**Left below-elbow myoelectric prosthesis with hand**

**Who and why**
- Regional limb-fitting services own these arms, issue them to wearers and repair them in their own workshops.
- Wearers have one sound hand and want several grips, chosen by muscle signals alone.

**Goals**
- Each finger closes by itself around uneven objects. The thumb changes between fingertip pinch and key grip without help.
- Pinch 8 N; key grip 17 N.
- Fingers close fully within 1.2 s.
- The closed hand holds 250 N without current, pulled along the arm or pushed across the knuckles.
- With a flat battery, the fingers can be forced open unharmed.
- The hand can be set through at least 300° about the forearm and bent at least 35° each way.
- The wearer takes the hand off without tools, never by accident.

**Limits**
- Complete mass: at most 1.4 kg.
- Knuckle joint to fingertip: at most 85 mm. Palm across the knuckles: at most 95 mm.
- 7.2 V supply; a 16-hour day with 500 grips per charge.
- Rain, sweat and dust; no immersion.
- IEC 60601-1: at most 50 µA through the electrodes after a single fault.

**Must fit**
- The wearer's scanned limb, with nothing strapped over the shoulder.
- Electrode hardware in stock: 4-40 UNC studs, No. 4 terminals.
- Charger plug 5.5 x 2.1 mm, 8.4 V.

**Service**
- Fitters see wiring and electrodes without dismantling.
- A finger drive is changed with hand tools within an hour.

**Business**
- 150 arms a year.
- Parts and labour: at most €9,000 each.
- Our shop mills, turns, cuts gears, welds and forms sheet. Suppliers cast, mould, print, stamp, grind, heat-treat, wind springs and assemble electronics.

**Design reasoning**

**What 250 N does to a hand**

Hung on four closed fingers, 250 N is 62.5 N each. At the far end of a 37 mm first phalanx that is 2.3 N m on each knuckle, held without current. Pushed across the knuckles, about 95 mm ahead of the wrist's bending axis, it is nearly 24 N m there. These two cases size the drives and the wrist. The grips ask much less.

**Six drives, and where they go**

Four fingers that close singly need four drives. A thumb that changes grip on muscle signals needs two, one to swing and one to flex.

A drive with its 12 mm gearmotor reaches 50 mm behind its axle. Inside a finger it would need a first phalanx of over 50 mm, which with a 40 mm fingertip exceeds the 85 mm limit. Motors in the forearm would need cords across a wrist that comes apart. So the finger drives lie in the palm at 20 mm pitch, each 14 mm wide, and the palm is 85 mm across. The swing drive lies in the palm too. The thumb is long enough to hold its own flexion drive.

**Holding without current, yet giving way**

Spur gears would need six brakes. A single-start worm of module 0.6 on a 7.2 mm pitch diameter has a lead angle of atan(0.6/7.2) = 4.8°, below the friction angle, so it holds by itself. The price is efficiency, about 45%.

A rated motor torque of 0.96 mN m x 100 x 0.78 x 20 x 0.45 gives 0.67 N m at a finger, which is rated at 0.65. The peak is 1.45 N m. At 36,000 rpm the 2,000:1 train turns 108°/s. The thumb uses the same motor with a 216:1 gearhead, for 1.45 N m rated, 1.95 peak at a lower current limit, and 50°/s.

A worm also locks a dead hand. The bronze wheel therefore sits on two greased 5° cones drawn together by disc springs. With 300 N, a mean radius of 3.55 mm and friction of 0.12, they slip at 2 x 300 x 0.00355 x 0.12 / sin 5° = 2.9 N m, and are set to 3. That lies above the hanging load's 2.3 N m. At slip the worm pushes back with 3 / 0.006 = 500 N, against 590 and 640 N static rating in its thrust bearings.

The worm is hardened 420 stainless and the housing milled 7075. Apart from the gearhead all six drives are the same, so 900 a year share one set of fixtures and, but for the gearmotor, one set of spares.

**Two finger joints from one motor**

A second motor per finger has no room. A 2 mm spring-steel link runs from a pin 9.3 mm from the knuckle to one 10.5 mm from the middle joint, and curls the fingertip as the phalanx closes. The fingertip turns about twice as fast as the knuckle, so the pad's effective lever on an open finger is about 96 mm, not 68. The phalanx is milled 7075, because it carries the hanging load. The fingertip is printed PA12 with a rubber pad.

**A wrist set by the other hand**

A powered rotator of roughly 150 g and €2,000 would use up the mass margin and over a fifth of the cost. The wearer has a sound hand, so rotation and bending are passive.

Rotation clicks over 24 notches. Eight springs press the crown with 126 N; at 13.25 mm radius, on 45° flanks with friction of 0.1, it rides out at 126 x 0.01325 x 1.22 = 2.0 N m.

A bayonet would release the hand but need a separate bearing to turn on. Seven 4 mm balls, held out by a cam sleeve, do both jobs. To take the hand off, the wearer presses a button and pushes a ring round by 35°; two motions guard against accidents. Balls, race and cam are hardened.

Bending locks every 20° with a 3 mm pin 13.3 mm from the pivot. The pin takes about 1.8 kN, and the 1.5 mm webs between its holes are a weak spot of the yoke.

**A socket that holds without a harness**

The inner wall closes in above the elbow, from about 100 to 74 mm across. A formed wall of that shape would not come off its model. Every limb differs anyway, so it is printed in PA12 from the scan.

The outer wall has no such undercut. It is thermoformed in clear PETG, so the fitter sees the studs and their leads. Four 7.9 mm shoulder screws join the walls. The hardest-worked carries an estimated 620 N, or 620 / (7.9 x 2.5) = 31 MPa on the PETG, which yields at about 50.

**Signals and supply**

Eight muscle channels and a reference feed the pattern classifier. Seventeen electrode domes include three spare sites. Three domes serve two channels each, and so have two leads. Each lead needs 400 kΩ, so that even such a dome passes no more than 42 µA if the converter fails; with the 100 kΩ that the model still has, it could be 168 µA.

Standby takes 34 mA x 16 h = 544 mAh. Five hundred grips of 2 s at 1.6 A add 444. A 1,150 mAh pack covers both. The main switch joins the pack to the arm or to the charging jack, never to both.

**Leads across the moving joints**

A four-way coaxial plug on the wrist's axis passes supply and data at any angle. Spare cable coils inside the wrist ring. Each motor has one flat six-core lead with 40 mm of slack. In-line plugs let the two socket walls part without opening a module.

**Making 150 a year**

Injection tools for the hand's shells and the electronics' cases would not pay back at this volume, so these are printed in PA12. Most loaded metal pieces are milled or turned from bar. The gaiter, thumb boot, bellows and pads are chloroprene pressed in moulds, which can form the beads, grooves and pegs by which the covers snap on.

**Assembly and repair**

The thumb's swing drive goes on the chassis first, then the palm shell, the four fingers and the thumb. The chassis is hung in the wrist yoke on two pressed sleeves. The back shell, carrying the hand's board, closes the hand; then come the covers and the wrist's lock buttons. The forearm is built separately, and the hand latches on.

To reach a finger's drive, unbutton the boot, roll back the gaiter, undo three screws and lift the back shell. A finger's motor unscrews by its nose, which frees the two foot screws under it.

**Check against the brief**

- Fingers that close singly, thumb that changes grip: met, with six drives. Whether the classifier picks the grips from muscle signals alone must be tried with each wearer.
- Pinch 8 N: met on peak torque, 1.45 / 0.096 = 15 N. Rated torque gives 6.8 N on an open finger; the worm then holds what the peak has set.
- Key grip 17 N: 1.45 / 0.067 = 22 N rated before the covers' drag. With an estimated 0.5 N m of drag it is 14 N rated and 22 N peak. Met on peak; drag to be tested.
- Closing: not yet shown. 105° / 108°/s = 0.97 s of the 1.2 s allowed, but at the motor's idle speed on 7.2 V. Run-up, drag and a low pack add to it, so it must be timed on a nearly flat pack. The thumb's full swing takes 1.9 s.
- 250 N without current: drives meet it with the load shared. On one finger the clutch slips from 3 / 0.037 = 81 N. A push across the knuckles more than 2.0 / 250 = 8 mm off the forearm's axis can turn the wrist's ratchet, so there the target is missed. The wrist needs a lock that keeps the crown in its notches until the wearer frees it, good for 250 N on the little finger's knuckle, or 250 x 0.037 = 9.3 N m; it will take some of the mass margin. The crown's two guide screws, 9 mm from the axis, then carry 9.3 / 0.018 = 517 N each, and are still to be checked for that. The crown lies deep in the coupling, so how the wearer's other hand frees the lock has still to be worked out. The model that follows doesn't have this lock, and no arm goes to a wearer before it does. The yoke's webs, the ball race and the socket's hold on the limb are to be tested.
- Forcing a dead hand open: to be tested at the 3 N m setting.
- Wrist: met, 330° between the last clicks, and 40° of bending each way. The thumb's rated load asks up to an estimated 1.95 N m of the 2.0 N m ratchet; beyond that there is only the wrist's drag until the lock is added.
- Tool-free release: met by layout, about 30 N of thumb push; to be tried by wearers.
- Mass: met by estimate without the wrist's lock, about 1,250 g of 1,400 g; to be weighed with it.
- Finger 77 mm, palm 85 mm: met.
- 7.2 V and a day's charge: met by calculation on a new pack, 990 of 1,150 mAh. Once the pack has lost 14% of its capacity, it no longer lasts such a day, so the workshop must measure it at each service and replace it before then.
- Fault current: missed in the model, whose 100 kΩ leads let 168 µA through; 50 µA is allowed. They must be changed to 400 kΩ before release, for 42 µA at most. The worst case is a converter that fails and passes a full pack's 8.4 V, in by one dome and out by many at once. Through one lead that is then up to 8.4 V / 400 kΩ = 21 µA, and through a shared dome's two leads 8.4 V / 200 kΩ = 42 µA. It is to be tested, as is the noise that these resistors add to the muscle signals.
- Rain, sweat and dust: to be tested. Motors, gears and coupling are sealed and boards varnished, but the hand drains rather than keeping water out.
- Limb fit: to be tested on each wearer. Studs, terminals and charger plug: met, with 4-40 UNC, No. 4 and a 5.5 x 2.1 mm jack.
- Visible wiring: met for the electrodes' studs and most forearm leads; missed in the hand, whose leads lie under the back shell. A clear shell would show little but the board, so this is a question to the buyer: may fitters lift the shell to see them? One-hour drive change: to be tested.
- Cost: not costed. Parts and labour must be priced against the €9,000 before release. The repeated drive, passive wrist and printed nylon serve it.

Two more weak spots: the formed shell may thin to about 2.1 mm at the neck, so the first one is gauged; and the worm wheels' contact pattern must be checked on the first batch.

design.py (build123d, millimetres) builds the pieces and their assembly, and ends with product, the parts list, where each made piece names the folder of its shop programs. Its other words: bodies: what moves as one, the first standing still; joins: how the copies of a body hold; joints: a tree, each at 0 in the pose drawn; stops: copies that meet at the end of a range; loops: pins that close a linkage; couples: gears, screws, belts and cables; followers: pushed along until they touch; springs: their two ends; cables: drawn only; order: each copy with the way it comes from, and how far; show: about six seconds of the product at work; stands: false if it is held, hung or bolted down; slings: cloth or cord fast to two bodies; bends: pressed aside as the other moves; carries: the load of its use; yearly: how many are made in a year; spec: the ratings, loads, sizes and flows of such a product; drives: what moves each axis; tools: tool points with their payload. Part 1 of 4:

FILE: design.py
"""Below-elbow myoelectric prosthesis, left side: double-wall socket, quick-disconnect wrist and six-motor hand.

Arm frame: x from elbow to fingers, 0 at the front of the collar; z toward the thumb; -y toward the palm.
Angles round the forearm run from +y toward +z.
"""

import math
from bisect import bisect
from functools import cache
from itertools import accumulate

from build123d import *


AXIS_HEIGHT, LEAN = 51.9, 1.6

# ---- Socket. Rows: x, y0, y1, z0, z1, fullness (two values: on the +z and on the -z side), in the socket's frame
SOCKET_TURN, OPENING_TURN = 155, 132  # where the rows' +z and the opening face
WALL, WALL_STRAYS = 2.5, 0.1  # a formed wall comes out up to so much thicker
ELBOW = -272  # the elbow end and its trim line
SHELL = [(-305, -60, 57.7, -57.5, 58.4, (2, 2.15)), (-225, -57.5, 54.8, -55, 55, (2, 2.15)), (-188, -55.7, 52, -53.7, 52.5, (2, 2.2)), (-155, -52, 49.6, -52.2, 49.5, (2, 2.3)),
         (-125, -46.8, 47.6, -50, 46, (2, 2.4)), (-92, -40.2, 44.2, -44.5, 41, (2, 2.3)), (-67, -34.5, 38.3, -37.5, 36, (2, 2.1)),
         (-42, -29.8, 31, -30.5, 30.3, 2), (-24, -28.2, 28.2, -28.2, 28.2, 2), (32, -26.9, 26.9, -26.9, 26.9, 2)]  # cut off at the elbow and at 0; the neck hugs the wrist ring, with 1.5 degrees of draft
# The inner socket holds the arm on: its two wings close in above the elbow's knuckles, and a bar joins them above its point. The elbow goes in bent, through the opening
WINGS = [(-312, -40, 37.5, -36, 42, 1.9), (-300, -38, 35.5, -34, 40, 1.9), (-282, -45.5, 43, -39, 46, 1.9), (-262, -51, 48.6, -42, 49.5, 1.9)]
SOCKET = [*WINGS, (-225, -49.2, 47.6, -38.5, 48, (1.85, 1.8)), (-188, -47.4, 44.8, -35.5, 45.5, (1.8, 1.75)),
          (-158, -44.8, 42.2, -32, 42.6, (1.8, 1.7)), (-137, -40.3, 39.8, -29, 40, (1.8, 1.7)), (-115, -33, 35.5, -24.5, 35.3, (1.85, 1.7)),
          (-99, -23.5, 29, -18, 28, (1.95, 1.8)), (-89, -13.5, 20.5, -11, 19.5, 2), (-84.5, -6, 13, -5.5, 12.5, 2), (-82.7, -1, 8, -1, 8, 2)]
# Trim lines, seen from the opening: x, y, corner radius
SHELL_OPENING = [(-290, -50), (-250, -47, 60), (-175, -35, 80), (-143.5, -30, 22), (-143.5, 22, 26), (-190, 30, 80), (-250, 43, 60), (-290, 48)]
SOCKET_OPENING = [(-320, -28), (-262, -36, 60), (-222, -30, 80), (-149, -24.5, 16), (-149, 26, 21), (-200, 29, 80), (-258, 36, 60), (-320, 28)]
WING_TRIM = [(-240, 42), (-311, 6, 18), (-311, -60), (-330, -60), (-330, 60), (-240, 60)]  # seen from the side: x, z
SHELL_NOTCH = [(-290, -52), (-246, -34, 25), (-246, 34, 25), (-290, 52)]  # room for the point of the elbow
SOCKET_NOTCH = [(-286, -20, 16), (-250, -22, 16), (-250, 22, 16), (-286, 20, 16)]
RIM_D, RIM_UNDER = 5, 1  # the inner socket's rolled rim, and how far its middle lies under the outside
SHELL_SCREWS = [(-133, 134), (-252, 68), (-252, 245), (-153, 256)]  # x, angle
SHELL_HEAD_D, SHELL_HEAD_HEIGHT, SHELL_HEAD_TOP, SHELL_KEY, SHELL_KEY_DEPTH = 10.5, 1.6, 6, 2.55, 2.5
SHOULDER_HOLE, SHOULDER_DEPTH, SHOULDER_LENGTH, SHELL_THREAD = 8, 5, 4.8, 4.2
PRINTS_SMALL = 0.01  # drill and reamer clean the printed holes up
SPACER_D, SPACER_LENGTH, SPACER_FLANGE, SPACER_HEAD, SPACER_DEPTH, SPACER_BOSS = 6, 3.1, 11, 1, 8.4, 14
BOSS_FLARE = (22, 7, 12)  # the last boss is the tallest, and widens to its foot: diameter, from and to what depth under the shell
BUTTON_AT, BUTTON_SIZE, BUTTON_CUTOUT, BUTTON_ABOVE, BUTTON_BELOW = (-80, 128), (27.6, 17.8), (24, 14), 4.0, 7.6
KEY_OFFSET, KEY_D = -4.5, 12
JACK_AT, JACK_D = (-80, 345), 8  # charging jack
SWITCH_AT, SWITCH_D, SWITCH_DEPTH = (-92, 295), 15, 16  # main switch
LEAD_PLUG_D, LEAD_PLUG_LENGTH = 5.5, 20

# ---- Electrodes, 4-40 UNC: x, angle. Three are spare sites
STUD_D, STUD_PITCH, STUD_LENGTH, STUD_PLAIN, STUD_HOLE, DOME_D, DOME_HEIGHT = 2.84, 0.635, 6.6, 1.5, 3.2, 9.5, 3.0
ELECTRODES = [(-208, 197), (-159, 189), (-115, 184), (-214, 218), (-159, 215), (-114, 218), (-147, 78), (-111, 82), (-187, 58), (-223, 46), (-170, 35),
              (-180, 250), (-222, 250), (-138, 250), (-236, 15), (-236, 345), (-236, 290)]
# Channels: two electrodes, the place where their leads meet, the leads' colour
CHANNELS = [(0, 1, (-184, 204), "#f0925c"), (1, 2, (-137, 197), "#e0607c"), (2, 7, (-88, 130), "#3f8fe0"), (3, 4, (-186, 226), "#2f7d5b"), (4, 5, (-136, 225), "#d9b63c"),
            (6, 8, (-165, 62), "#6b4a35"), (9, 10, (-196, 36), "#7d55a8"), (11, 12, (-201, 244), "#d8d8d8")]
REFERENCE = 16
DOME_BED, WASHER, TERMINAL, LOCK_WASHER, NUT, NUT_AF = 0.15, 0.5, 0.4, 0.4, 1.6, 4.76  # a bed of silicone under each dome seals its hole

# ---- Modules on the inner socket: length, width, height; x, angle
AMPLIFIER, AMPLIFIER_AT = (47.8, 21.4, 9.6), (-119, 39)
PROCESSOR, PROCESSOR_AT = (66.1, 25.9, 13.5), (-132, 349)
BATTERY, BATTERY_AT = (102, 33, 8), (-165, 295)
CASE_WALL, LEDGE, BOARD = 1.2, 1.0, 1.0
TAPE, TAPE_SIZE, TAPE_SPACING, PLINTH_SUNK = 1.7, (40, 18), 56, 0.9  # each pad lies on a flat plinth, whose middle is sunk into the wall; the battery has two
BATTERY_STOP = (2, 5, 1.2)  # a wall at each end of the battery: thickness, height, gap
BOARD_UNDER, BOARD_CORNER = 1.0, 2.8  # room under a module's board
# Sockets on the boards: x, y, turn
AMPLIFIER_PLUGS = {"front leads": (19, 0, 90), "rear leads": (-19, 0, -90), "processor": (12.6, 0, 90)}
PROCESSOR_PLUGS = {"battery": (26.9, -4.7, 90), "hand": (27.5, 4.8, 90), "amplifier": (12, -5, 90), "key": (18.8, 8.3, 0)}

# ---- Wrist, along x
COLLAR_D, COLLAR_LENGTH = 62, 10.5
RING_D, RING_LENGTH, RING_REAR_BORE = 50, 41, 45
COLLAR_SCREW_X, COLLAR_SCREWS, COLLAR_SEAT, COLLAR_RECESS = -6, (155, 275, 35), 30.5, 8
INSERT_D, INSERT_LENGTH, INSERT_FLOOR = 41, 21, -17.6
CAGE_D, CAGE_BORE, CAGE_REAR, HUB_D, HUB_BORE = 35, 28.5, -14, 24, 12
BALL_D, BALLS, BALL_X, RACE_R, RACE_ANGLE = 4, 7, -10.5, 2.5, 40  # the race's own radius, and the angle at which the balls bear on it
NOTCHES, NOTCH_DEPTH, NOTCH_RADII = 24, 1.3, (11, 15.2)
TEETH, TOOTH_HEIGHT, TOOTH_FLANK, TOOTH_RADII, CROWN_THICKNESS = 8, 0.6, 45, (11.5, 15), 2.4
CROWN_SPRINGS, CROWN_GUIDES, CROWN_CIRCLE, CROWN_SPRING_DEPTH = [a for a in range(0, 360, 36) if a % 180], (0, 180), 9, 12
GUIDE_D, GUIDE_LENGTH, GUIDE_THREAD, GUIDE_HEAD, GUIDE_HEAD_HEIGHT = 3, 5, 3.5, 4.5, 0.9  # shoulder screws, M2
GUIDE_X, CROWN_OVERRUN = INSERT_FLOOR + GUIDE_HEAD_HEIGHT + 0.15, 0.3  # with the hand off, the crown runs on so far and rests on their heads
CROWN_SPRING = dict(wire=0.6, outer=3.7, active_coils=14, free_length=19, fitted_length=CROWN_SPRING_DEPTH + CAGE_REAR - INSERT_FLOOR - CROWN_THICKNESS)
RELEASE_D, RELEASE_TURN, RELEASE_X, RELEASE_SIDE, RELEASE_TAB = 43, 35, 2.4, 270, (31.6, 12)  # the tab (reach, width) stands on the back of the wrist
LATCH_X, LATCH_SIDE, LATCH_SEAT, LATCH_LENGTH, LATCH_HEAD_HEIGHT, LATCH_TRAVEL = 3.2, 0, 15.6, 18, 1.3, 2  # a third shoulder screw, its head inside the cage
LATCH_CAP_D, LATCH_CAP_HEIGHT, LATCH_WELL, LATCH_FLOOR = 10, 4.5, 4.5, 24
LATCH_SPRING = dict(wire=0.5, outer=4.3, active_coils=7, free_length=13, fitted_length=LATCH_SEAT + LATCH_LENGTH - LATCH_FLOOR)
STOP_ANGLE, STOP_X, STOP_PIN, STOP_LUG, WRIST_RANGE = 15, -15.8, 3, (17.2, 2.4), 170  # a lug on the crown (reach, width) meets a pin in the insert
SEAL_CORD, SEAL_GROOVE, CAGE_SEAL_X, CAM_SEAL_X, HUB_SEAL_X = 1.0, (1.5, 0.75), -2.5, -3.5, -6  # all three lie behind the release slot
SEAL_RAMP = 1.1  # each seal meets a 20 degree lead-in of this length
DOWEL_PRESS = 0.02
PLATE_X, PLATE_D, PLATE_STEP_X, PLATE_STEP_D, PLATE_FRONT, PILOT_D = 10, 56, 12, 52, 14.5, 16
CUFF_D, CUFF_RIM_D, CUFF_FRONT, CUFF_LIP_D, CUFF_LIP_FRONT, CUFF_BARB = 57.5, 59, 17.5, 55.6, 21, 0.6
CUFF_NOTCH_ANGLE, CUFF_NOTCH_D = 165, 2
CUFF_TAB_ANGLE, CUFF_TAB_WIDTH = 234, 8  # the tab that lies over the tie; its side: radius, x
CUFF_TAB = [(28.2, 13), (32.8, 13, 2), (32.8, 24, 0.6), (30.8, 24), (30.8, CUFF_FRONT), (28.2, CUFF_FRONT)]
BAND_WIDTH, BAND_THICKNESS, BAND_SEAT_D, BAND_SQUEEZE = 2.5, 1.0, 58.6, 0.3  # a tie squeezes the gaiter's rim onto the cuff by a fifth
YOKE_SCREWS = [(y, z) for y in (-8, 8) for z in (-8, 8)]
FLEX_X, YOKE_BASE, EAR_R, EAR_IN, EAR_OUT = 29, 3.5, 15, 14.1, 19
LOCK_RADIUS, STOP_RADIUS, LOCK_ANGLES, LOCK_PIN, LOCK_PIN_LENGTH, LOCK_TRAVEL = 13.3, 11.5, (-40, -20, 0, 20, 40), 3, 20, 4.8
LOCK_LOW, LOCK_HIGH, LOCK_R, STEM_D, STEM_LENGTH, CAP_D, CAP_HEIGHT = -1.5, 7, 3.5, 4, 24, 14, 7.5
CAP_GROOVE, CAP_GROOVES = 0.3, [1.2 * k for k in range(-4, 5)]  # its top is ribbed
PIVOT_SEAT, PIVOT_D, PIVOT_PRESS = 7, 8, 6.5
LOCK_SPRING = dict(wire=0.6, outer=6, active_coils=7, free_length=17, fitted_length=LOCK_HIGH + STEM_LENGTH - EAR_OUT)

# ---- Drive, six alike. Its frame: axle on z, +x toward the digit, worm on the +y side, motor toward -x
MODULE, WHEEL_TEETH, WHEEL_WIDTH, WHEEL_D, WORM_D, BACKLASH = 0.6, 20, 5, 13.5, 7.2, 0.08
LEAD = math.pi * MODULE
LEAD_ANGLE = math.degrees(math.atan(MODULE / WORM_D))
WORM_Y = (MODULE * WHEEL_TEETH + WORM_D) / 2
WORM_HALF, WORM_COLLAR, REAR_BEARING = 4, 0.8, -13
REAR_RADIAL, FRONT_RADIAL = (4, 9, 4), (3, 7, 2)  # ball bearings 684 and 618/3: bore, outside, width
REAR_THRUST, FRONT_THRUST = (4, 9, 4), (3, 8, 3.5)  # thrust ball bearings F4-9M and F3-8M
SHIM, SHIM_BORE, END_FLOAT = 0.2, 7, 0.05
TANG, TANG_DEPTH = 1.5, 3
MOTOR_FACE, MOTOR_D, MOTOR_LENGTH, NOSE_D, NOSE_PITCH, NOSE_THREAD = -18, 12, 32, 10, 0.75, 3.5
HOUSING_HALF, BLOCK_HALF, BLOCK_FRONT, HOUSING_TOP, HOUSING_NOSE, NOSE_CHAMFER, CHEEK_R = 5.5, 7, -10, 16, 11.4, 1.4, 7.2
FOOT_Y, FOOT_TOP, FOOT_REAR, FOOT_SCREWS, THUMB_SCREW_X = -5.5, -1.5, -25, [(-21.7, -4), (-21.7, 4)], -14
SLOT_HALF, SLOT_REAR, SLOT_FLOOR, SLOT_DEEP, WINDOW_HALF, LINK_ROOM, LINK_FLOOR = 2.75, -9, 4.7, 7.2, 5.9, 8, 5.6
GUARD, GUARD_R, GUARD_WIDTH, GUARD_BEND, GUARD_NECK, GUARD_HALF = 0.3, 6.9, 5.4, 0.3, 30, 6.9  # the wheel's cover; its hoop ends 30 degrees past the axle
BUSH_D, BUSH_BORE, SIDE_PLAY, LEAD_IN = 9, 7.5, 0.1, 0.3
HEX, HEX_HOLE, HEX_SPAN, HEX_RECESS, AXLE_D = 8, 8.03, (5.85, 7.2), 9.4, 4
RECESS_FLOOR = HEX_SPAN[1] - 0.3  # a cone stands proud of it, so that the disc spring presses the cone and never the fork's cheek
CONE_D, CONE_ANGLE, CONE_TIP = 7.3, 5, 0.2  # the clutch: its diameter at the wheel's face, half its angle, and how far short of the wheel's middle a cone ends
CONE_GRIP = 0.02  # so much its springs press a cone tight in the wheel
DISC_SPRING = (3.2, 8, 0.5, 0.58)  # DIN 2093: bore, outside, thickness, height as set; it is 0.7 high when free
FORK_IN, FORK_OUT, FORK_FLOOR = 5.7, 8.4, HOUSING_NOSE  # fully open, a fork's floor lies on the housing's nose
HEAD_D, HEAD_HEIGHT, AXLE_SCREW, AXLE_TAP = 8, 0.9, 5, 6

# ---- Fingers: a crossed four-bar of knuckle, middle joint, a pin in the fingertip and a pin in the housing
KNUCKLE_Y = 2
FINGERS = {"index": (123, 23, 6, 101), "middle": (124, 3, 9, 99), "ring": (122, -17, 12, 100), "little": (119, -37, 15, 96)}  # x, z, fan, closed by
KNUCKLE_RANGE = 105
PHALANX, ROCKER, LINK, GROUND, GROUND_ANGLE, ROCKER_ANGLE = 37, 10.5, 36.5, 9.3, 17, 38
PIN_D, LINK_HOLE, LEAF, MIDDLE_AXLE = 2, 2.03, 2, 4
KNUCKLE_R, TONGUE_HALF, TONGUE_R, LINK_SLOT = 7.5, 4.6, 4, 3.2
BARREL_R, BARREL_HALF, BARREL_SEAM = 7.3, 7.8, (-6.2, -5.8)
PHALANX_OUTLINE = [(-KNUCKLE_R, -KNUCKLE_R, 7.4), (33, -7), (33, 7.6), (14, 8.3, 60), (-KNUCKLE_R, KNUCKLE_R - 0.3, 7.2)]
PHALANX_EDGE = 1.5
GRIP_PAD, GRIP_PAD_SUNK, GRIP_PAD_REAR, GRIP_PAD_TOP, GRIP_PAD_FLOOR = 1.0, 0.6, 6.5, 5.2, -6.6  # the pad wraps the palm side and both flanks
PHALANX_SLOPE = [(22.2, -8), (29.8, 3.2)]  # the pad goes on up this slope, which makes room for the closed fingertip
GRIP_PAD_OUTLINE = [(GRIP_PAD_REAR, -8), (23.2, -8), (28.8, 0.3, 2), (28.8, GRIP_PAD_TOP, 2), (GRIP_PAD_REAR, GRIP_PAD_TOP, 2.6)]
FINGERTIP = [(0, -6.9, 6.9, -7.2, 7.2, 6), (9, -8.2, 8.0, -7.1, 7.1, 6), (19, -5.5, 8.6, -6.9, 6.9, 5), (28, -5.2, 7.6, -6.6, 6.6, 4),
             (34, -5.0, 6.2, -6.1, 6.1, 3.2), (38, -4.0, 4.2, -4.6, 4.6, 2.6), (39.6, -2.5, 2.2, -2.7, 2.7, 2.2), (40, -1.2, 0.8, -1.2, 1.2, 2)]
# The pads of finger and thumb run out to the tips and lean toward them, so that they meet at 44 degrees and hold a peg from friction 0.4 on: size; x, y, lean
TIP_PAD, TIP_PAD_AT, PAD_SUNK = (16, 8.5, 2.0), (31.5, -3.2, 15), 0.4

# ---- Thumb
SWING_AT, SWING, SWING_RANGE = (55, -10, 17), 6, 90  # the axis along x, how far the thumb stands in from the side, its travel
METACARPAL, METACARPAL_REACH, BRIDGE, CHEEK_TAPER, LUG_R = 26, 19, 17.8, 13.2, 6
THUMB_RANGE, KEY_GRIP = (-50, 10), (25, 7, 66)  # swing, flexion and index knuckle at which the pad meets the finger's side
THUMB = [(-53, 0.2, 17.8, -9, 9, 2.1), (-52, -0.7, 18.4, -9.9, 9.9, 2.2), (-49, -1.6, 18.6, -10.6, 10.6, 2.3), (-40, -4.2, 18.4, -11.4, 11.4, 2.4),
         (-27, -7.2, 18, -11.4, 11.4, 3.2), (-19, -7.2, 17.8, -10.6, 10.6, 3.7), (-9.8, -7.2, 17.8, -10.2, 10.2, 4)]
THUMB_TIP = [(-75, 4.2, 6.2, -1.4, 1.4, 2), (-74.4, 2.9, 8, -3.4, 3.4, 2), (-72, 1.8, 10.4, -5.8, 5.8, 2.2), (-66, 0.6, 13.8, -7.8, 7.8, 2.4), (-59, 0.4, 16.4, -8.6, 8.6, 2.4), (-53, 0.5, 17.6, -8.7, 8.7, 2.2)]
THUMB_PAD, THUMB_PAD_AT = (16.5, 12, 2.2), (-66.5, 3, -20)
THUMB_GROOVES = (-31, -36, -41)
BELLOWS_Y, BELLOWS_FLAT, HOOPS = 5, -8.6, [(-24, 15.6), (-17, 16.2), (-10, 16.6), (-3, 16.8)]  # its underside is flat, over the index finger; x, radius
BEAD, BEAD_WIDTH = 0.7, 1.3  # the soft covers are held by beads in grooves, and pull off for service
BOOT_PEGS, BOOT_PEG_D = [(41, -12), (41, -3)], 3.6  # x, y; they button the boot's rear into the gaiter
BOOT_HOOP, RIB_HEIGHT = (64, 47, 15), 0.4  # the fifth hoop lies on the boot: x, z, lean
BOOT_EDGE = 24  # the height at which the thenar's rib passes from the gaiter to the boot
BOOT = [(35, -16, 2, 18, 36, 2.2), (38, -25.5, 8, 6, 41.5, 2.6), (45, -29.8, 11, -3, 47, 2.8), (55, -30, 10, -1.5, 55, 2.8), (64, -30.6, 7.5, 3, 62, 2.7),
        (70, -31.8, 5.6, 14, 65, 2.4), (73.5, -31.2, 4.6, 23, 65.2, 2.1)]

# ---- Palm: the gaiter's outside; the shells lie under it. The last value of a row slants the palm side
PALM = [(CUFF_FRONT, -29.6, 29.6, -29.6, 29.6, 2, 0), (22, -29.4, 29.4, -29.6, 31, 2, -1), (30, -27, 28.5, -30.5, 35.5, 2.2, -5), (42, -25, 28.5, -35, 37, 2.5, -8),
        (55, -24.8, 29, -40, 38.5, 2.9, -7), (67, -23.6, 29.5, -44, 40.5, 3.3, 0), (82, -15.5, 29.5, -47, 40.5, 4.6, 2),
        (100, -14.2, 26.5, -48.5, 38.5, 6, 0), (114, -14, 22, -48.5, 36.5, 6, 0)]
RUBBER, SHELL_UNDER, SHELL_WALL, SHELL_REAR, SPLIT_Y, SHELL_GAP = 1.8, 1.9, 1.5, 40, 2, 0.4
SEAM = [(43, -50), (42.5, -27), (42, -16), (43, -6), (47, 0.5), (54, 3.2), (60, 6), (64, 12), (66, 24), (67, 50)]  # x, z: the gaiter's edge
GAITER_BACK = 58  # on the back of the hand the gaiter goes on to here
PALM_BEAD_X, BACK_BEADS_X = 40.8, (42.7, 56.5)  # where the gaiter's beads begin
SEAM_RIB, FRONT_RIB_X = 1.6, 97
THENAR_LINE, THENAR_WIDTH = [(28, -12), (33.5, -5), (33, 6), (33.5, 17), (42.5, 29), (52, 32.3), (61, 28), (63.5, 22)], 2
HEEL_PAD = [(46, -50), (46, -36), (56.5, -29), (58, -15), (58, -3), (64, 2), (68.5, 17), (75, 17), (71, -8), (72, -29), (62, -50)]
BUTTON_GUARD = (11.3, 8.9, 28, 36.6)  # the gaiter rises round the wrist's button: two radii, two heights
CELL_RIB, CELL_DEPTH = 0.9, 0.4
PALM_SCREWS = [(55, -7.5), (67, -1.5), (84, 18)]  # x, z
BACK_SCREWS = [(67, -15), (67, 3.5), (97, -2.2)]
CHASSIS_UNDER, CHANNEL = -7.6, 0.5
HAND_BOARD, HAND_BOARD_AT, HAND_BOARD_SCREWS = (44, 44), (71, 19.6, -2), [(x, z) for x in (-18.5, 18.5) for z in (-13, 13)]
HAND_PLUGS = [(-9.5, 18.3, 180), (-11.6, 5.3, 90), (-11.6, -5.3, 90), (-10.2, -18.6, 0), (-18.4, -5.05, 90), (-18.4, 5.05, 90)]  # on the board: the six motors' sockets
HAND_SUPPLY, HAND_KEYS = (-4, -3.75, -90), (18.3, 5.6, 90)
KEYPAD, KEYPAD_AT, KEYPAD_TAIL = (14, 34), (86, -4), (92, 4)  # its flat tail goes down through a slot at x, z


# ---------------------------------------------------------------- sketches and lofts

def polar(radius, angle):
    return Vector(radius * math.cos(math.radians(angle)), radius * math.sin(math.radians(angle)))


def outline(corners, plane=Plane.XY):
    """A face through corners (u, v) or (u, v, radius)."""
    points, runs = [Vector(*c[:2]) for c in corners], []
    for k, (corner, p) in enumerate(zip(corners, points)):
        a, b = (points[k - 1] - p).normalized(), (points[(k + 1) % len(points)] - p).normalized()
        if len(corner) < 3:
            runs.append([p])
            continue
        half = math.radians(a.get_angle(b)) / 2
        back = corner[2] / math.tan(half)
        runs.append([p + a * back, p + (a + b).normalized() * (corner[2] / math.sin(half) - corner[2]), p + b * back])
    edges = []
    for run, following in zip(runs, runs[1:] + runs[:1]):
        if len(run) == 3:
            edges.append(Edge.make_three_point_arc(*run))
        if (run[-1] - following[0]).length > 1e-6:
            edges.append(Edge.make_line(run[-1], following[0]))
    face = Face(Wire(edges))
    return plane * (face if face.normal_at().Z > 0 else -face)


def half_section(profile):
    """The face that a lathe piece is revolved from: (radius, z) or (radius, z, corner radius)."""
    return outline(profile, Plane.XZ)


def tube(bore, outside, low, high, edge=0.0):
    """The half section of a plain ring, its outer edges chamfered."""
    r = outside / 2
    rim = [(r - edge, low), (r, low + edge), (r, high - edge), (r - edge, high)] if edge else [(r, low), (r, high)]
    return [(bore / 2, low), *rim, (bore / 2, high)]


def block(x, y, z):
    """A box between pairs of coordinates."""
    return Solid.make_box(x[1] - x[0], y[1] - y[0], z[1] - z[0], Plane((x[0], y[0], z[0])))


def rod(start, way, diameter, length):
    return Solid.make_cylinder(diameter / 2, length, Plane(start, z_dir=way))


def drilled(diameter, depth):
    """A blind hole down from z = 0, with the drill's point."""
    r = diameter / 2
    return Solid.revolve(half_section([(0, 0), (r, 0), (r, -depth), (0, -depth - r / math.tan(math.radians(59)))]), 360, Axis.Z)


def section(x, y0, y1, z0, z1, upper, lower, lean):
    """The closed outline across x. Fullness 2 is an ellipse, 6 nearly square; lean slants the -y side."""
    fine = []
    for k in range(721):
        c, s = math.cos(k * math.pi / 360), math.sin(k * math.pi / 360)
        u, v = (math.copysign(abs(t) ** (2 / (upper if s > 0 else lower)), t) if abs(t) > 1e-9 else 0 for t in (c, s))
        fine.append((x, (y0 + y1 + (y1 - y0) * u) / 2 + lean * v * (1 - u) / 2, (z0 + z1 + (z1 - z0) * v) / 2))
    run = [0, *accumulate(math.dist(a, b) for a, b in zip(fine, fine[1:]))]
    spots = [(bisect(run, s := run[-1] * k / 28) - 1, s) for k in range(28)]
    points = [[a + (b - a) * (s - run[i]) / (run[i + 1] - run[i]) for a, b in zip(fine[i], fine[i + 1])] for i, s in spots]
    return Wire([Edge.make_spline([Vector(p) for p in points], periodic=True, parameters=list(range(29)))])


def even(rows, count):
    """Rows at even steps, on curves that pass through the given ones and never overshoot them."""
    flat = [(*r[:5], *(r[5] if isinstance(r[5], tuple) else (r[5], r[5])), r[6] if len(r) > 6 else 0) for r in rows]
    steps = [math.hypot(b[0] - a[0], sum(abs(v - u) for u, v in zip(a[1:5], b[1:5])) / 4) for a, b in zip(flat, flat[1:])]
    rates = [[(v - u) / h for u, v in zip(a, b)] for a, b, h in zip(flat, flat[1:], steps)]
    slopes = [rates[0], *([2 * p * q / (p + q) if p * q > 0 else 0 for p, q in zip(a, b)] for a, b in zip(rates, rates[1:])), rates[-1]]
    out = []
    for i in range(count):
        s, k = i * sum(steps) / (count - 1), 0
        while k < len(steps) - 1 and s > steps[k]:
            s, k = s - steps[k], k + 1
        t, h = s / steps[k], steps[k]
        out.append([(1 + 2 * t) * (1 - t) ** 2 * a + t * (1 - t) ** 2 * h * p + t * t * (3 - 2 * t) * b + t * t * (t - 1) * h * q
                    for a, b, p, q in zip(flat[k], flat[k + 1], slopes[k], slopes[k + 1])])
    return out


def skin(rows, under=0.0, count=18, past=(0, 0)):
    """The smooth solid through rows, or the one that lies so far under its surface. past: its first and last section move out by so much."""
    rows, laid = even(rows, count), []
    for k, row in enumerate(rows):
        a, b = rows[max(k - 1, 0)], rows[min(k + 1, count - 1)]
        slants = [math.atan2((b[i] - a[i]) * way, b[0] - a[0]) for i, way in zip(range(1, 5), (-1, 1, -1, 1))]
        shift = under * sum(map(math.sin, slants)) / 4
        out = -past[0] if k == 0 else past[1] if k == count - 1 else None
        shift = out if out else shift
        sides = [row[i] - way * (under - shift * math.sin(slant)) / math.cos(slant) for i, way, slant in zip(range(1, 5), (-1, 1, -1, 1), slants)]
        laid.append(section(row[0] + shift, *sides, *row[5:]))
    return Solid.make_loft(laid)


def round_arm(angle):
    """A frame on the forearm's axis whose +z points to that angle."""
    return Rot(angle - 90, 0, 0)


def upright(x, y, z, way):
    """A frame whose z points to +y (1) or to -y (-1)."""
    return Plane((x, y, z), (1, 0, 0), (0, way, 0)).location


def seat(solid, x, angle):
    """The plane that touches a socket wall at that place: z out of it, x toward the hand."""
    way = polar(1, angle)
    point, normal = solid.find_intersection_points(Axis((x, 0, 0), (0, way.X, way.Y)))[-1]
    normal = normal if normal.Y * way.X + normal.Z * way.Y > 0 else -normal
    return Plane(point, Vector(1, 0, 0) - normal * normal.X, normal)


def cells(solid, around, along, span=(0, 1), keep=lambda centre: True):
    """Hexagon pockets in a loft's side, which leave a net of ribs."""
    side, pockets = max(solid.faces(), key=lambda f: len(f.edges()) - 2 * (f.geom_type == GeomType.PLANE)), []
    step = (span[1] - span[0]) / (along + 1 / 3)
    for row in range(along):
        for k in range(around):
            u, v = (k + row % 2 / 2) / around, span[0] + (row + 2 / 3) * step
            centre, normal = side.position_at(u % 1, v), side.normal_at(u % 1, v)
            if not keep(centre):
                continue
            corners = [side.position_at((u + du / around) % 1, v + dv * step) for du, dv in ((0.5, 1 / 3), (0, 2 / 3), (-0.5, 1 / 3), (-0.5, -1 / 3), (0, -2 / 3), (0.5, -1 / 3))]
            corners = [p - (p - centre).normalized() * (CELL_RIB * 0.58) for p in corners]
            floor = sorted((p - centre).dot(normal) for p in corners)[1] - CELL_DEPTH
            pockets.append(Solid.extrude(Face(Wire.make_polygon([p + normal * (floor - (p - centre).dot(normal)) for p in corners])), normal * (1 - floor)))
    return pockets


def through_palm(face, y=(-60, 60)):
    """A face drawn in x and z, run through the hand."""
    return Solid.extrude(Pos(0, y[0], 0) * (Plane.XZ * face), (0, y[1] - y[0], 0))


def beside(points, left, right):
    """The strip along a smooth line, between two distances to its left."""
    line = Edge.make_spline([Vector(p) for p in points])
    a, b = ([line @ (k / 24) + Vector(0, 0, 1).cross(line % (k / 24)) * d for k in range(25)] for d in (left, right))
    return Face(Wire([Edge.make_spline(a), Edge.make_line(a[-1], b[-1]), Edge.make_spline(b), Edge.make_line(b[0], a[0])]))


def past_seam(distance, x):
    """All between the gaiter's edge, moved toward the wrist by a distance, and x."""
    line = Edge.make_spline([Vector(p) for p in SEAM])
    a = [line @ (k / 24) + Vector(0, 0, 1).cross(line % (k / 24)) * distance for k in range(25)]
    return Face(Wire([Edge.make_spline(a), *Wire.make_polygon([a[-1], (x, a[-1].Y), (x, a[0].Y), a[0]], close=False).edges()]))


# ---------------------------------------------------------------- frames

ARM = Pos(0, 0, AXIS_HEIGHT) * Rot(0, LEAN, 0)
ALONG = Plane.YZ.location  # for round pieces: their z on the forearm's axis
GROUND_PIN, ROCKER_PIN = polar(GROUND, GROUND_ANGLE), polar(ROCKER, -ROCKER_ANGLE)
KNUCKLES = [Pos(x, KNUCKLE_Y, z) * Rot(0, fan, 0) for x, z, fan, _ in FINGERS.values()]
SWING_DRIVE = Plane(SWING_AT, (0, 0, 1), (-1, 0, 0)).location
METACARPAL_AT = SWING_DRIVE * Rot(0, 0, -SWING)
THUMB_DRIVE = METACARPAL_AT * Plane((METACARPAL, 0, -METACARPAL_REACH), (0, 0, 1), (0, 1, 0)).location
DRIVES = [*KNUCKLES, SWING_DRIVE, THUMB_DRIVE]
AXLE_TURNS = [*(-closed for *_, closed in FINGERS.values()), -SWING, 0]


def linkage(closed):
    """Phalanx, fingertip and link in the drive's frame, with the knuckle closed by an angle."""
    middle = polar(PHALANX, -closed)
    span = GROUND_PIN - middle
    angle = math.degrees(math.atan2(span.Y, span.X) + math.acos((ROCKER**2 + span.length**2 - LINK**2) / (2 * ROCKER * span.length)))
    link = middle + polar(ROCKER, angle) - GROUND_PIN
    return Rot(0, 0, -closed), Pos(middle) * Rot(0, 0, angle + ROCKER_ANGLE), Pos(GROUND_PIN) * Rot(0, 0, math.degrees(math.atan2(link.Y, link.X)))


# ---------------------------------------------------------------- socket

@cache
def shell_form(under=0.0, past=(0, 0)):
    return round_arm(SOCKET_TURN) * (skin(SHELL, under, 52) & block((ELBOW - past[0], past[1]), (-70, 70), (-70, 70))).solid()


@cache
def socket_form(under=0.0, past=(0, 0)):
    return round_arm(SOCKET_TURN) * skin(SOCKET, under, 36, past=past)


def trims(opening, notch):
    """What is cut from a socket wall: the opening in front, the notch behind."""
    return [round_arm(OPENING_TURN) * Solid.extrude(outline(corners), (0, 0, way)) for corners, way in ((opening, 70), (notch, -70))]


@cache
def on_socket(x, angle):
    return seat(socket_form(), x, angle)


@cache
def on_shell(x, angle):
    return seat(shell_form(), x, angle)


def radial(x, angle, radius):
    """A frame on a radius of the wrist, z outward."""
    return round_arm(angle) * Pos(x, 0, radius)


def button_cutout():
    with BuildSketch(on_shell(*BUTTON_AT).offset(2)) as cutout:
        RectangleRounded(*BUTTON_CUTOUT, 6.5)
    return cutout.sketch.face()


def make_outer_shell():
    with BuildPart() as shell:
        add(shell_form())
        add(shell_form(WALL, (2, 2)), mode=Mode.SUBTRACT)
        add(trims(SHELL_OPENING, SHELL_NOTCH), mode=Mode.SUBTRACT)
        extrude(button_cutout(), -9, mode=Mode.SUBTRACT)
        with Locations([on_shell(*place) for place in SHELL_SCREWS]):
            Hole(SHOULDER_HOLE / 2, 5)
        with Locations([radial(COLLAR_SCREW_X, a, RING_D / 2) for a in COLLAR_SCREWS]):
            Hole(3.4 / 2, 5)
        with Locations(on_shell(*JACK_AT)):
            Hole(JACK_D / 2 + 0.1, 5)
        with Locations(on_shell(*SWITCH_AT)):
            Hole(SWITCH_D / 2, 5)
    return shell.part


def wall_depths(form, plane, radius):
    """How far under a seat the hollow side of a wall lies, round a circle of that radius."""
    starts = [plane.from_local_coords(polar(radius, a)) for a in range(0, 360, 45)]
    return [min((hit - p).length for hit, _ in form.find_intersection_points(Axis(p, -plane.z_dir))) for p in starts]


def plinth(place):
    return on_socket(*place).offset(-PLINTH_SUNK)


def spacer_seat(x, angle):
    """The floor of a spacer nut's recess, square to its screw. The flange lies under the socket's inside all round, and silicone fills the recess flush."""
    return on_shell(x, angle).offset(-SPACER_DEPTH)


def socket_trims():
    return [*trims(SOCKET_OPENING, SOCKET_NOTCH), round_arm(OPENING_TURN) * through_palm(outline(WING_TRIM))]


def socket_rim():
    """The roll along the opening, the wings and the bar."""
    side = max(socket_form(RIM_UNDER).faces(), key=lambda f: f.area) - socket_trims()[::2]
    edge = Wire([e for e in side.edges() if e.bounding_box().max.X < SOCKET[-2][0]])
    points = [edge @ (k / 80) for k in range(80)]
    path = Edge.make_spline([(points[k - 2] + points[k - 1] * 4 + points[k]) / 6 for k in range(80)], periodic=True)
    hoops = []
    for k in range(160):  # they crowd toward the ends of each half
        share = (k // 80 + math.sin(math.pi * (k % 80) / 160) ** 2) / 2
        p, along = path @ share, path % share
        hoops.append(Wire.make_circle(RIM_D / 2, Plane(p, along.cross(Vector(0, p.Y, p.Z)), along)))
    return [Solid.make_loft(half) for half in (hoops[:81], hoops[80:] + hoops[:1])]


def make_inner_socket():
    """Printed from a scan of the limb, since a formed wall with these wings would not come off its model."""
    stop, height, gap = BATTERY_STOP
    bed = BATTERY[0] + 2 * (gap + stop)
    foot, start, end = BOSS_FLARE
    flare = revolved([(0, -start), (SPACER_BOSS / 2, -start), (foot / 2, -end), (foot / 2, -2 * end), (0, -2 * end)])
    with BuildPart() as bosses:
        add([rod(on_shell(*place).origin, -on_shell(*place).z_dir, SPACER_BOSS, 14) for place in SHELL_SCREWS])
        add(on_shell(*SHELL_SCREWS[-1]) * flare)
        add(shell_form(WALL + 0.02, (2, 2)), mode=Mode.INTERSECT)
        add(plinth(BATTERY_AT).offset(TAPE - gap) * rounded_slab(bed, BATTERY[1] + 2 * gap, 20, 1), mode=Mode.SUBTRACT)
    with BuildPart() as socket:
        add(socket_form())
        for place, length in ((AMPLIFIER_AT, TAPE_SIZE[0] + 1), (PROCESSOR_AT, TAPE_SIZE[0] + 1), (BATTERY_AT, bed)):
            add(plinth(place) * block((-60, 60), (-20, 20), (0, 5)), mode=Mode.SUBTRACT)
            with BuildSketch(plinth(place)):
                RectangleRounded(length, TAPE_SIZE[1] + 1, 0.9)
            extrude(amount=-12)
        with BuildSketch(plinth(BATTERY_AT)):
            with GridLocations(bed - stop, 0, 2, 1):
                RectangleRounded(stop, TAPE_SIZE[1] + 1, 0.9)
        extrude(amount=TAPE + height)
        add(bosses.part)
        add(socket_form(WALL, (2, 0)), mode=Mode.SUBTRACT)
        add(socket_trims(), mode=Mode.SUBTRACT)
        add(socket_rim())
        with Locations([on_socket(*place) for place in ELECTRODES]):
            Hole(STUD_HOLE / 2, 4)
        with Locations([spacer_seat(*place).offset(-4).location * Rot(180, 0, 0) for place in SHELL_SCREWS]):
            CounterBoreHole(SPACER_D / 2, SPACER_FLANGE / 2 + 0.2, 4, 14)
        with Locations([on_shell(*place) for place in SHELL_SCREWS]):
            add(drilled(SHOULDER_HOLE - PRINTS_SMALL, SHOULDER_DEPTH), mode=Mode.SUBTRACT)
    return socket.part


COLLAR = [(27.7, 0), (COLLAR_D / 2, 0, 1.2), (COLLAR_D / 2, -COLLAR_LENGTH, 1.2), (27.9, -COLLAR_LENGTH)]


def make_collar():
    """The shell's thick front rim is a ring of its own, cemented on, since a formed shell can't widen again."""
    with BuildPart() as collar:
        revolve(half_section(COLLAR), Axis.Z)
        with Locations([ALONG.inverse() * radial(COLLAR_SCREW_X, a, COLLAR_D / 2) for a in COLLAR_SCREWS]):
            CounterBoreHole(3.4 / 2, COLLAR_RECESS / 2, COLLAR_D / 2 - COLLAR_SEAT, 5)
    return collar.part


DOME = [(0, -DOME_HEIGHT), (2.6, -DOME_HEIGHT, 5), (DOME_D / 2, -0.7), (DOME_D / 2, 0), (STUD_D / 2, 0), (STUD_D / 2, STUD_LENGTH - 0.4), (STUD_D / 2 - 0.4, STUD_LENGTH), (0, STUD_LENGTH)]


def make_dome_electrode():
    with BuildPart() as dome:
        revolve(half_section(DOME), Axis.Z)
    return dome.part


SPACER_NUT = [(1.5, 0), (SPACER_D / 2 - 0.3, 0), (SPACER_D / 2 + 0.03, -0.4), (SPACER_D / 2 + 0.03, -SPACER_LENGTH), (SPACER_FLANGE / 2, -SPACER_LENGTH),
              (SPACER_FLANGE / 2, -SPACER_LENGTH - 0.4), (SPACER_FLANGE / 2 - 0.6, -SPACER_LENGTH - SPACER_HEAD), (1.5, -SPACER_LENGTH - SPACER_HEAD)]


def make_spacer_nut():
    """Shorter than its boss, so that the screw clamps both walls."""
    with BuildPart() as nut:
        revolve(half_section(SPACER_NUT), Axis.Z)
    return nut.part


SHOULDER_R, SHELL_RELIEF, SHELL_TIP = SHOULDER_HOLE / 2 - 0.05, -SHOULDER_LENGTH - 1, -SHOULDER_LENGTH - SHELL_THREAD
SHELL_SCREW = [(0, SHELL_TIP), (1.2, SHELL_TIP), (1.5, SHELL_TIP + 0.3), (1.5, SHELL_RELIEF), (1.15, SHELL_RELIEF), (1.15, -SHOULDER_LENGTH), (SHOULDER_R - LEAD_IN, -SHOULDER_LENGTH),
               (SHOULDER_R, LEAD_IN - SHOULDER_LENGTH), (SHOULDER_R, 0), (SHELL_HEAD_D / 2, 0), (SHELL_HEAD_D / 2, 0.6), (SHELL_HEAD_TOP / 2, SHELL_HEAD_HEIGHT), (0, SHELL_HEAD_HEIGHT)]


def make_shell_screw():
    """Its shoulder dowels shell and socket together. 250 N across the hand shear the hardest-worked of the four with 620 N: 31 MPa on the shell, which yields at 50."""
    with BuildPart() as part:
        revolve(half_section(SHELL_SCREW), Axis.Z)
        extrude(hexagon(SHELL_KEY, Plane.XY.offset(SHELL_HEAD_HEIGHT)), -SHELL_KEY_DEPTH, mode=Mode.SUBTRACT)  # for a 2.5 mm key, ISO 2936
    return part.part


def make_button_bezel():
    with BuildPart() as bezel:
        with BuildSketch():
            RectangleRounded(*BUTTON_SIZE, 8.2)
        extrude(amount=BUTTON_ABOVE)
        fillet(bezel.edges().group_by(Axis.Z)[-1], 0.9)
        with BuildSketch():
            RectangleRounded(BUTTON_CUTOUT[0] - 0.2, BUTTON_CUTOUT[1] - 0.2, 6.4)
        extrude(amount=-BUTTON_BELOW)
        with Locations((KEY_OFFSET, 0, BUTTON_ABOVE)):
            CounterBoreHole(5, KEY_D / 2 + 0.8, 1.2)
        add(block((-15, KEY_OFFSET), (-3.5, 3.5), (-BUTTON_BELOW, 1.5 - BUTTON_BELOW)), mode=Mode.SUBTRACT)  # way for the flat lead
    return bezel.part


def board_size(size):
    return size[0] - 2 * CASE_WALL - 0.4, size[1] - 2 * CASE_WALL - 0.4


def module_case(size):
    """A tray with a ledge for its board and a lead notch at each end."""
    length, width, height = size
    with BuildPart() as case:
        with BuildSketch():
            RectangleRounded(length, width, 4)
        extrude(amount=height - CASE_WALL)
        for inset, floor in ((CASE_WALL + LEDGE, CASE_WALL), (CASE_WALL, CASE_WALL + BOARD_UNDER)):
            with BuildSketch(Plane.XY.offset(floor)):
                RectangleRounded(length - 2 * inset, width - 2 * inset, 4 - inset)
            extrude(amount=height, mode=Mode.SUBTRACT)
        add(block((-length, length), (-6, 6), (CASE_WALL + BOARD_UNDER + BOARD, height)), mode=Mode.SUBTRACT)
    return case.part


def module_lid(size):
    """A lid whose four pegs locate it and hold the board down."""
    length, width, height = size
    with BuildPart() as lid:
        with BuildSketch(Plane.XY.offset(height - CASE_WALL)):
            RectangleRounded(length, width, 4)
        extrude(amount=CASE_WALL)
        chamfer(lid.edges().group_by(Axis.Z)[-1], 0.6)
        with BuildSketch(Plane.XY.offset(height - CASE_WALL)):
            with GridLocations(length - 13, width - 2 * CASE_WALL - 2.1, 2, 2):
                Rectangle(4, 1.8)
        extrude(amount=2 * CASE_WALL + BOARD_UNDER + BOARD - height)
    return lid.part


def module_board(size):
    with BuildPart() as board:
        with BuildSketch():
            RectangleRounded(*board_size(size), BOARD_CORNER)
        extrude(amount=BOARD)
    return board.part


def make_amplifier_case():
    return module_case(AMPLIFIER)


def make_amplifier_lid():
    return module_lid(AMPLIFIER)


def make_amplifier_board():
    return module_board(AMPLIFIER)


def make_processor_case():
    return module_case(PROCESSOR)


def make_processor_lid():
    return module_lid(PROCESSOR)


def make_processor_board():
    return module_board(PROCESSOR)


# ---------------------------------------------------------------- wrist; round pieces have their z on the forearm's axis

def radial_holes(x, angles, radius):
    return [ALONG.inverse() * radial(x, a, radius) for a in angles]


WRIST_RING = [(INSERT_D / 2 + 0.5, 0), (RING_D / 2 - 0.5, 0), (RING_D / 2, -0.5), (RING_D / 2, 0.5 - RING_LENGTH), (RING_D / 2 - 0.5, -RING_LENGTH), (RING_REAR_BORE / 2, -RING_LENGTH),
              (RING_REAR_BORE / 2, -INSERT_LENGTH - 2), (INSERT_D / 2 - 1.5, -INSERT_LENGTH - 2), (INSERT_D / 2 - 1.5, -INSERT_LENGTH), (INSERT_D / 2, -INSERT_LENGTH), (INSERT_D / 2, -0.5)]


def make_wrist_ring():
    with BuildPart() as ring:
        revolve(half_section(WRIST_RING), Axis.Z)
        with Locations(radial_holes(COLLAR_SCREW_X, COLLAR_SCREWS, RING_D / 2)):
            Hole(1.5, 6)
    return ring.part


def make_ring_cap():
    with BuildPart() as cap:
        revolve(half_section([(13, -RING_LENGTH - 1.2), (RING_D / 2 - 0.5, -RING_LENGTH - 1.2), (RING_D / 2 - 0.5, -RING_LENGTH), (RING_REAR_BORE / 2 - 0.1, -RING_LENGTH),
                              (RING_REAR_BORE / 2 - 0.1, 3 - RING_LENGTH), (RING_REAR_BORE / 2 - 1.4, 3 - RING_LENGTH), (RING_REAR_BORE / 2 - 1.4, -RING_LENGTH), (13, -RING_LENGTH)]), Axis.Z)
    return cap.part


CAGE_R, CAM_R, HUB_R, BALL_HOLE = CAGE_D / 2 - 0.04, CAGE_BORE / 2 - 0.04, HUB_D / 2 - 0.04, BALL_D + 0.1
BALL_CIRCLE, BALL_ANGLES = CAM_R + BALL_D / 2, [360 * k / BALLS for k in range(BALLS)]
RACE_AT, PLUG_THREAD = Vector(BALL_CIRCLE, BALL_X) - polar(RACE_R - BALL_D / 2, RACE_ANGLE), 10  # the centre of the race's arc (radius, x); M10 x 1
CLUTCH_INSERT = [(CAGE_D / 2 + 0.4, 0), (INSERT_D / 2 - 0.02, 0), (INSERT_D / 2 - 0.02, 0.6 - INSERT_LENGTH), (INSERT_D / 2 - 0.62, -INSERT_LENGTH), (PLUG_THREAD / 2, -INSERT_LENGTH),
                 (PLUG_THREAD / 2, INSERT_FLOOR), (CAGE_D / 2, INSERT_FLOOR), (CAGE_D / 2, -SEAL_RAMP)]
TIP_SEAT, TIP_SEAT_ANGLES = (3.1, 2.5), [a - STOP_ANGLE for a in COLLAR_SCREWS]  # blind, for the tips of the collar screws


def make_clutch_insert():
    """The forearm's half of the coupling: 24 notches in its floor, and a ground race, on which the balls bear with 2.6 GPa under the springs and a 250 N load."""
    with BuildPart() as insert:
        revolve(half_section(CLUTCH_INSERT), Axis.Z)
        with Locations((0, 0, RACE_AT.Y)):
            Torus(RACE_AT.X, RACE_R, mode=Mode.SUBTRACT)
        with Locations(radial_holes(COLLAR_SCREW_X, TIP_SEAT_ANGLES, INSERT_D / 2)):
            Hole(TIP_SEAT[0] / 2, TIP_SEAT[1])
        with Locations(radial_holes(STOP_X, [180], INSERT_D / 2)):
            Hole(STOP_PIN / 2, 4)
        with BuildPart(mode=Mode.PRIVATE) as notch:
            extrude(outline([(-NOTCH_DEPTH - 0.2, 0.2), (0, -NOTCH_DEPTH), (NOTCH_DEPTH + 0.2, 0.2)], Plane.YZ.offset(NOTCH_RADII[0])), NOTCH_RADII[1] - NOTCH_RADII[0])
            with Locations([(r, 0, -NOTCH_DEPTH) for r in NOTCH_RADII]):
                Cone(0, NOTCH_DEPTH + 0.2, NOTCH_DEPTH + 0.2, align=(Align.CENTER, Align.CENTER, Align.MIN))
        with Locations((0, 0, INSERT_FLOOR)), PolarLocations(0, NOTCHES):
            add(notch.part, mode=Mode.SUBTRACT)
    return insert.part


TOOTH_HALF, LUG_ROOT = NOTCH_DEPTH - 0.03, 0.8
TOOTH_CREST = TOOTH_HALF - TOOTH_HEIGHT / math.tan(math.radians(TOOTH_FLANK))
GUIDE_HOLE, GUIDE_RECESS, GUIDE_RECESS_DEPTH = GUIDE_D + 0.1, GUIDE_HEAD + 0.3, GUIDE_X + CROWN_OVERRUN - INSERT_FLOOR

def make_toothed_crown():
    """Its teeth point to +z, from z = 0; the lug on its rim ends the wrist's turn.

    Eight springs press with 126 N, so the teeth ride out at 2.0 N m, and the wrist with its drag turns at 3. The thumb's rated load asks 1.95 at most.
    """
    with BuildPart() as crown:
        revolve(half_section(tube(HUB_BORE, 2 * TOOTH_RADII[1], 0, TOOTH_HEIGHT)), Axis.Z)
        with BuildPart(mode=Mode.PRIVATE) as tooth:
            extrude(outline([(-TOOTH_HALF, 0), (TOOTH_HALF, 0), (TOOTH_CREST, TOOTH_HEIGHT), (-TOOTH_CREST, TOOTH_HEIGHT)], Plane.YZ.offset(TOOTH_RADII[0])), 5)
        with PolarLocations(0, TEETH):
            add(tooth.part, mode=Mode.INTERSECT)
        with BuildSketch() as disc:
            Circle(TOOTH_RADII[1])
            Rectangle(*STOP_LUG, -STOP_ANGLE, (Align.MIN, Align.CENTER))
            fillet([v for v in disc.vertices() if abs(Vector(v).length - TOOTH_RADII[1]) < 0.01 and v.Y < -1], LUG_ROOT)
            Circle(HUB_BORE / 2, mode=Mode.SUBTRACT)
        extrude(amount=-CROWN_THICKNESS)
        with Locations([polar(CROWN_CIRCLE, a) for a in CROWN_GUIDES]):
            CounterBoreHole(GUIDE_HOLE / 2, GUIDE_RECESS / 2, GUIDE_RECESS_DEPTH)
    return crown.part


def seal_groove(r, x):
    width, depth = SEAL_GROOVE
    return [(r, x - width / 2), (r - depth, x - width / 2), (r - depth, x + width / 2), (r, x + width / 2)]


CAGE_THREAD, CAGE_PITCH, CAGE_THREAD_END, CAGE_THREAD_FLOOR, CAGE_RELIEF = 30, 0.75, 5.6, 4.6, 1.3
CAGE_WAY, CAGE_WAY_END = CAGE_THREAD - CAGE_PITCH, -0.5  # past slots and keyhole the bore is wider than the cam's seal
BALL_CAGE = [(CAGE_BORE / 2, CAGE_REAR), (CAGE_R - 0.5, CAGE_REAR), (CAGE_R, CAGE_REAR + 0.5), *seal_groove(CAGE_R, CAGE_SEAL_X),
             (CAGE_R, PLATE_X), (CAGE_THREAD / 2, PLATE_X), (CAGE_THREAD / 2, CAGE_THREAD_FLOOR), (CAGE_WAY / 2, CAGE_THREAD_FLOOR), (CAGE_WAY / 2, CAGE_WAY_END),
             (CAGE_BORE / 2, CAGE_WAY_END - SEAL_RAMP)]
BALL_MOUTH, BALL_HOLE_END, DRILL_POINT = 3.7, CAGE_R - 0.45, BALL_HOLE / 2 / math.tan(math.radians(59))
RELEASE_SLOT, KEYHOLE = 2 * CAGE_R * math.sin(math.radians(RELEASE_TURN / 2) + math.asin(GUIDE_D / 2 / CAGE_R)), GUIDE_HEAD + 0.2
RELEASE_SLOTS = [(RELEASE_X, RELEASE_SIDE), (LATCH_X, LATCH_SIDE)]
RELEASE_ANGLE, LATCH_ANGLE = (side - RELEASE_TURN / 2 for _, side in RELEASE_SLOTS)  # where screw and latch stand when the ring is shut


def release_slot(x, side):
    with BuildSketch(Plane(polar(CAGE_D / 2, side) + (0, 0, x), polar(1, side + 90), polar(1, side))) as slot:
        SlotOverall(RELEASE_SLOT, 3.2)
    return slot.sketch.face()


def make_ball_cage():
    """Each ball's hole is drilled from the far side and stops short: its narrow mouth keeps the ball in when the hand is off."""
    hole = revolved([(0, -CAGE_D), (BALL_HOLE / 2, -CAGE_D), (BALL_HOLE / 2, BALL_HOLE_END), (0, BALL_HOLE_END + DRILL_POINT)])
    with BuildPart() as cage:
        revolve(half_section(BALL_CAGE), Axis.Z)
        with Locations(radial_holes(BALL_X, BALL_ANGLES, 0)):
            add(hole, mode=Mode.SUBTRACT)
            Hole(BALL_MOUTH / 2, CAGE_D)
        for place in RELEASE_SLOTS:
            extrude(release_slot(*place), -6, mode=Mode.SUBTRACT)
        with Locations(radial_holes(LATCH_X, [LATCH_ANGLE], LATCH_SEAT)):  # the latch's keyhole, drilled from the far side too
            Cylinder(KEYHOLE / 2, CAGE_D, align=(Align.CENTER, Align.CENTER, Align.MAX), mode=Mode.SUBTRACT)
    return cage.part


CAM_LOW, CAM_HIGH = CAGE_REAR + 0.2, CAGE_THREAD_END - 0.2
HUB_GROOVE = [(HUB_D - r, x) for r, x in seal_groove(HUB_D / 2, HUB_SEAL_X)]  # in the sleeve's bore, so that only the plain hub slides through this seal
CAM_SLEEVE = [(HUB_D / 2, CAM_LOW), (CAM_R - 0.3, CAM_LOW), (CAM_R, CAM_LOW + 0.3), *seal_groove(CAM_R, CAM_SEAL_X), (CAM_R, CAM_HIGH - 0.3), (CAM_R - 0.3, CAM_HIGH),
              (HUB_D / 2 + 0.3, CAM_HIGH), (HUB_D / 2, CAM_HIGH - 0.8), *HUB_GROOVE[::-1]]
CAM_POCKET_D, CAM_POCKET_LENGTH, CAM_DROP, CAM_RAMP = 5, 6, 0.85, 5.2  # each pocket runs out in a flat, which meets the land at 20 degrees
CAM_POCKETS = [(start := polar(CAM_R - CAM_DROP + CAM_POCKET_D / 2, a - RELEASE_TURN), start + polar(CAM_RAMP, a - RELEASE_TURN + 90)) for a in BALL_ANGLES]
CAM_NOTCH = [polar(r, LATCH_ANGLE) for r in (HUB_D / 2 - 2, CAGE_BORE / 2 + 1)]  # room for the latch's head


def make_cam_sleeve():
    """Its lands hold the balls out in their race for the first 15 degrees. Then they run down ramps into its pockets, and the hand comes off."""
    with BuildPart() as sleeve:
        revolve(half_section(CAM_SLEEVE), Axis.Z)
        for x, slots in ((CAGE_REAR, CAM_POCKETS), (LATCH_X - CAM_POCKET_D / 2, [CAM_NOTCH])):
            with BuildSketch(Plane.XY.offset(x)):
                for a, b in slots:
                    SlotCenterPoint((a + b) / 2, b, CAM_POCKET_D)
            extrude(amount=CAM_POCKET_LENGTH, mode=Mode.SUBTRACT)
        with Locations(radial_holes(RELEASE_X, [RELEASE_ANGLE], CAGE_BORE / 2)):
            Hole(3.1 / 2, 4)
    return sleeve.part


RELEASE_LOW, RELEASE_HIGH, RELEASE_LEAD_IN = 0.2, PLATE_X - 0.2, 0.4


def make_release_ring():
    """Its tab, along +x, reaches out past collar and cuff and carries the latch."""
    with BuildPart() as ring:
        with BuildSketch(Plane.XY.offset(RELEASE_LOW)) as plan:
            Circle(RELEASE_D / 2)
            Rectangle(*RELEASE_TAB, align=(Align.MIN, Align.CENTER))
            fillet(plan.vertices().group_by(Axis.X)[-2], 5.2)
            fillet(plan.vertices().group_by(Axis.X)[-1], 1.5)
        extrude(amount=RELEASE_HIGH - RELEASE_LOW)
        Hole(CAGE_D / 2)
        chamfer(ring.edges(Select.LAST).filter_by(GeomType.CIRCLE), RELEASE_LEAD_IN)
        with Locations(radial_holes(RELEASE_X, [RELEASE_SIDE - LATCH_SIDE], RELEASE_D / 2)):
            Hole(1.5, 6)
        with Locations(radial_holes(LATCH_X, [0], RELEASE_TAB[0])):
            CounterBoreHole(GUIDE_HOLE / 2, LATCH_WELL / 2, RELEASE_TAB[0] - LATCH_FLOOR, RELEASE_TAB[0])
    return ring.part


LATCH_BUTTON = [(1, 0), (LATCH_CAP_D / 2, 0), (LATCH_CAP_D / 2, LATCH_CAP_HEIGHT, 1), (1, LATCH_CAP_HEIGHT)]


def make_latch_button():
    with BuildPart() as button:
        revolve(half_section(LATCH_BUTTON), Axis.Z)
    return button.part


RELIEF_R = CAGE_THREAD / 2 - 0.6
WRIST_PLATE = [(HUB_BORE / 2, CAGE_REAR), (HUB_R - 0.4, CAGE_REAR), (HUB_R, CAGE_REAR + SEAL_RAMP), (HUB_R, CAGE_THREAD_END), (CAGE_THREAD / 2 - 0.5, CAGE_THREAD_END),
               (CAGE_THREAD / 2, CAGE_THREAD_END + 0.5), (CAGE_THREAD / 2, PLATE_X - CAGE_RELIEF), (RELIEF_R, PLATE_X - CAGE_RELIEF), (RELIEF_R, PLATE_X),
               (PLATE_D / 2 - 0.4, PLATE_X), (PLATE_D / 2, PLATE_X + 0.4),
               (PLATE_D / 2, PLATE_STEP_X), (PLATE_STEP_D / 2, PLATE_STEP_X), (PLATE_STEP_D / 2, PLATE_FRONT - 0.4), (PLATE_STEP_D / 2 - 0.4, PLATE_FRONT), (PILOT_D / 2 - 0.03, PLATE_FRONT),
               (PILOT_D / 2 - 0.03, PLATE_FRONT + 1.6), (PILOT_D / 2 - 0.43, PLATE_FRONT + 2), (HUB_BORE / 2, PLATE_FRONT + 2)]
YOKE_TAP, YOKE_DRILL = 5.3, 6.2
GUIDE_SEAT = GUIDE_X + GUIDE_LENGTH
GUIDE_TAP, GUIDE_DRILL = GUIDE_THREAD + 0.8, GUIDE_THREAD + 1.6
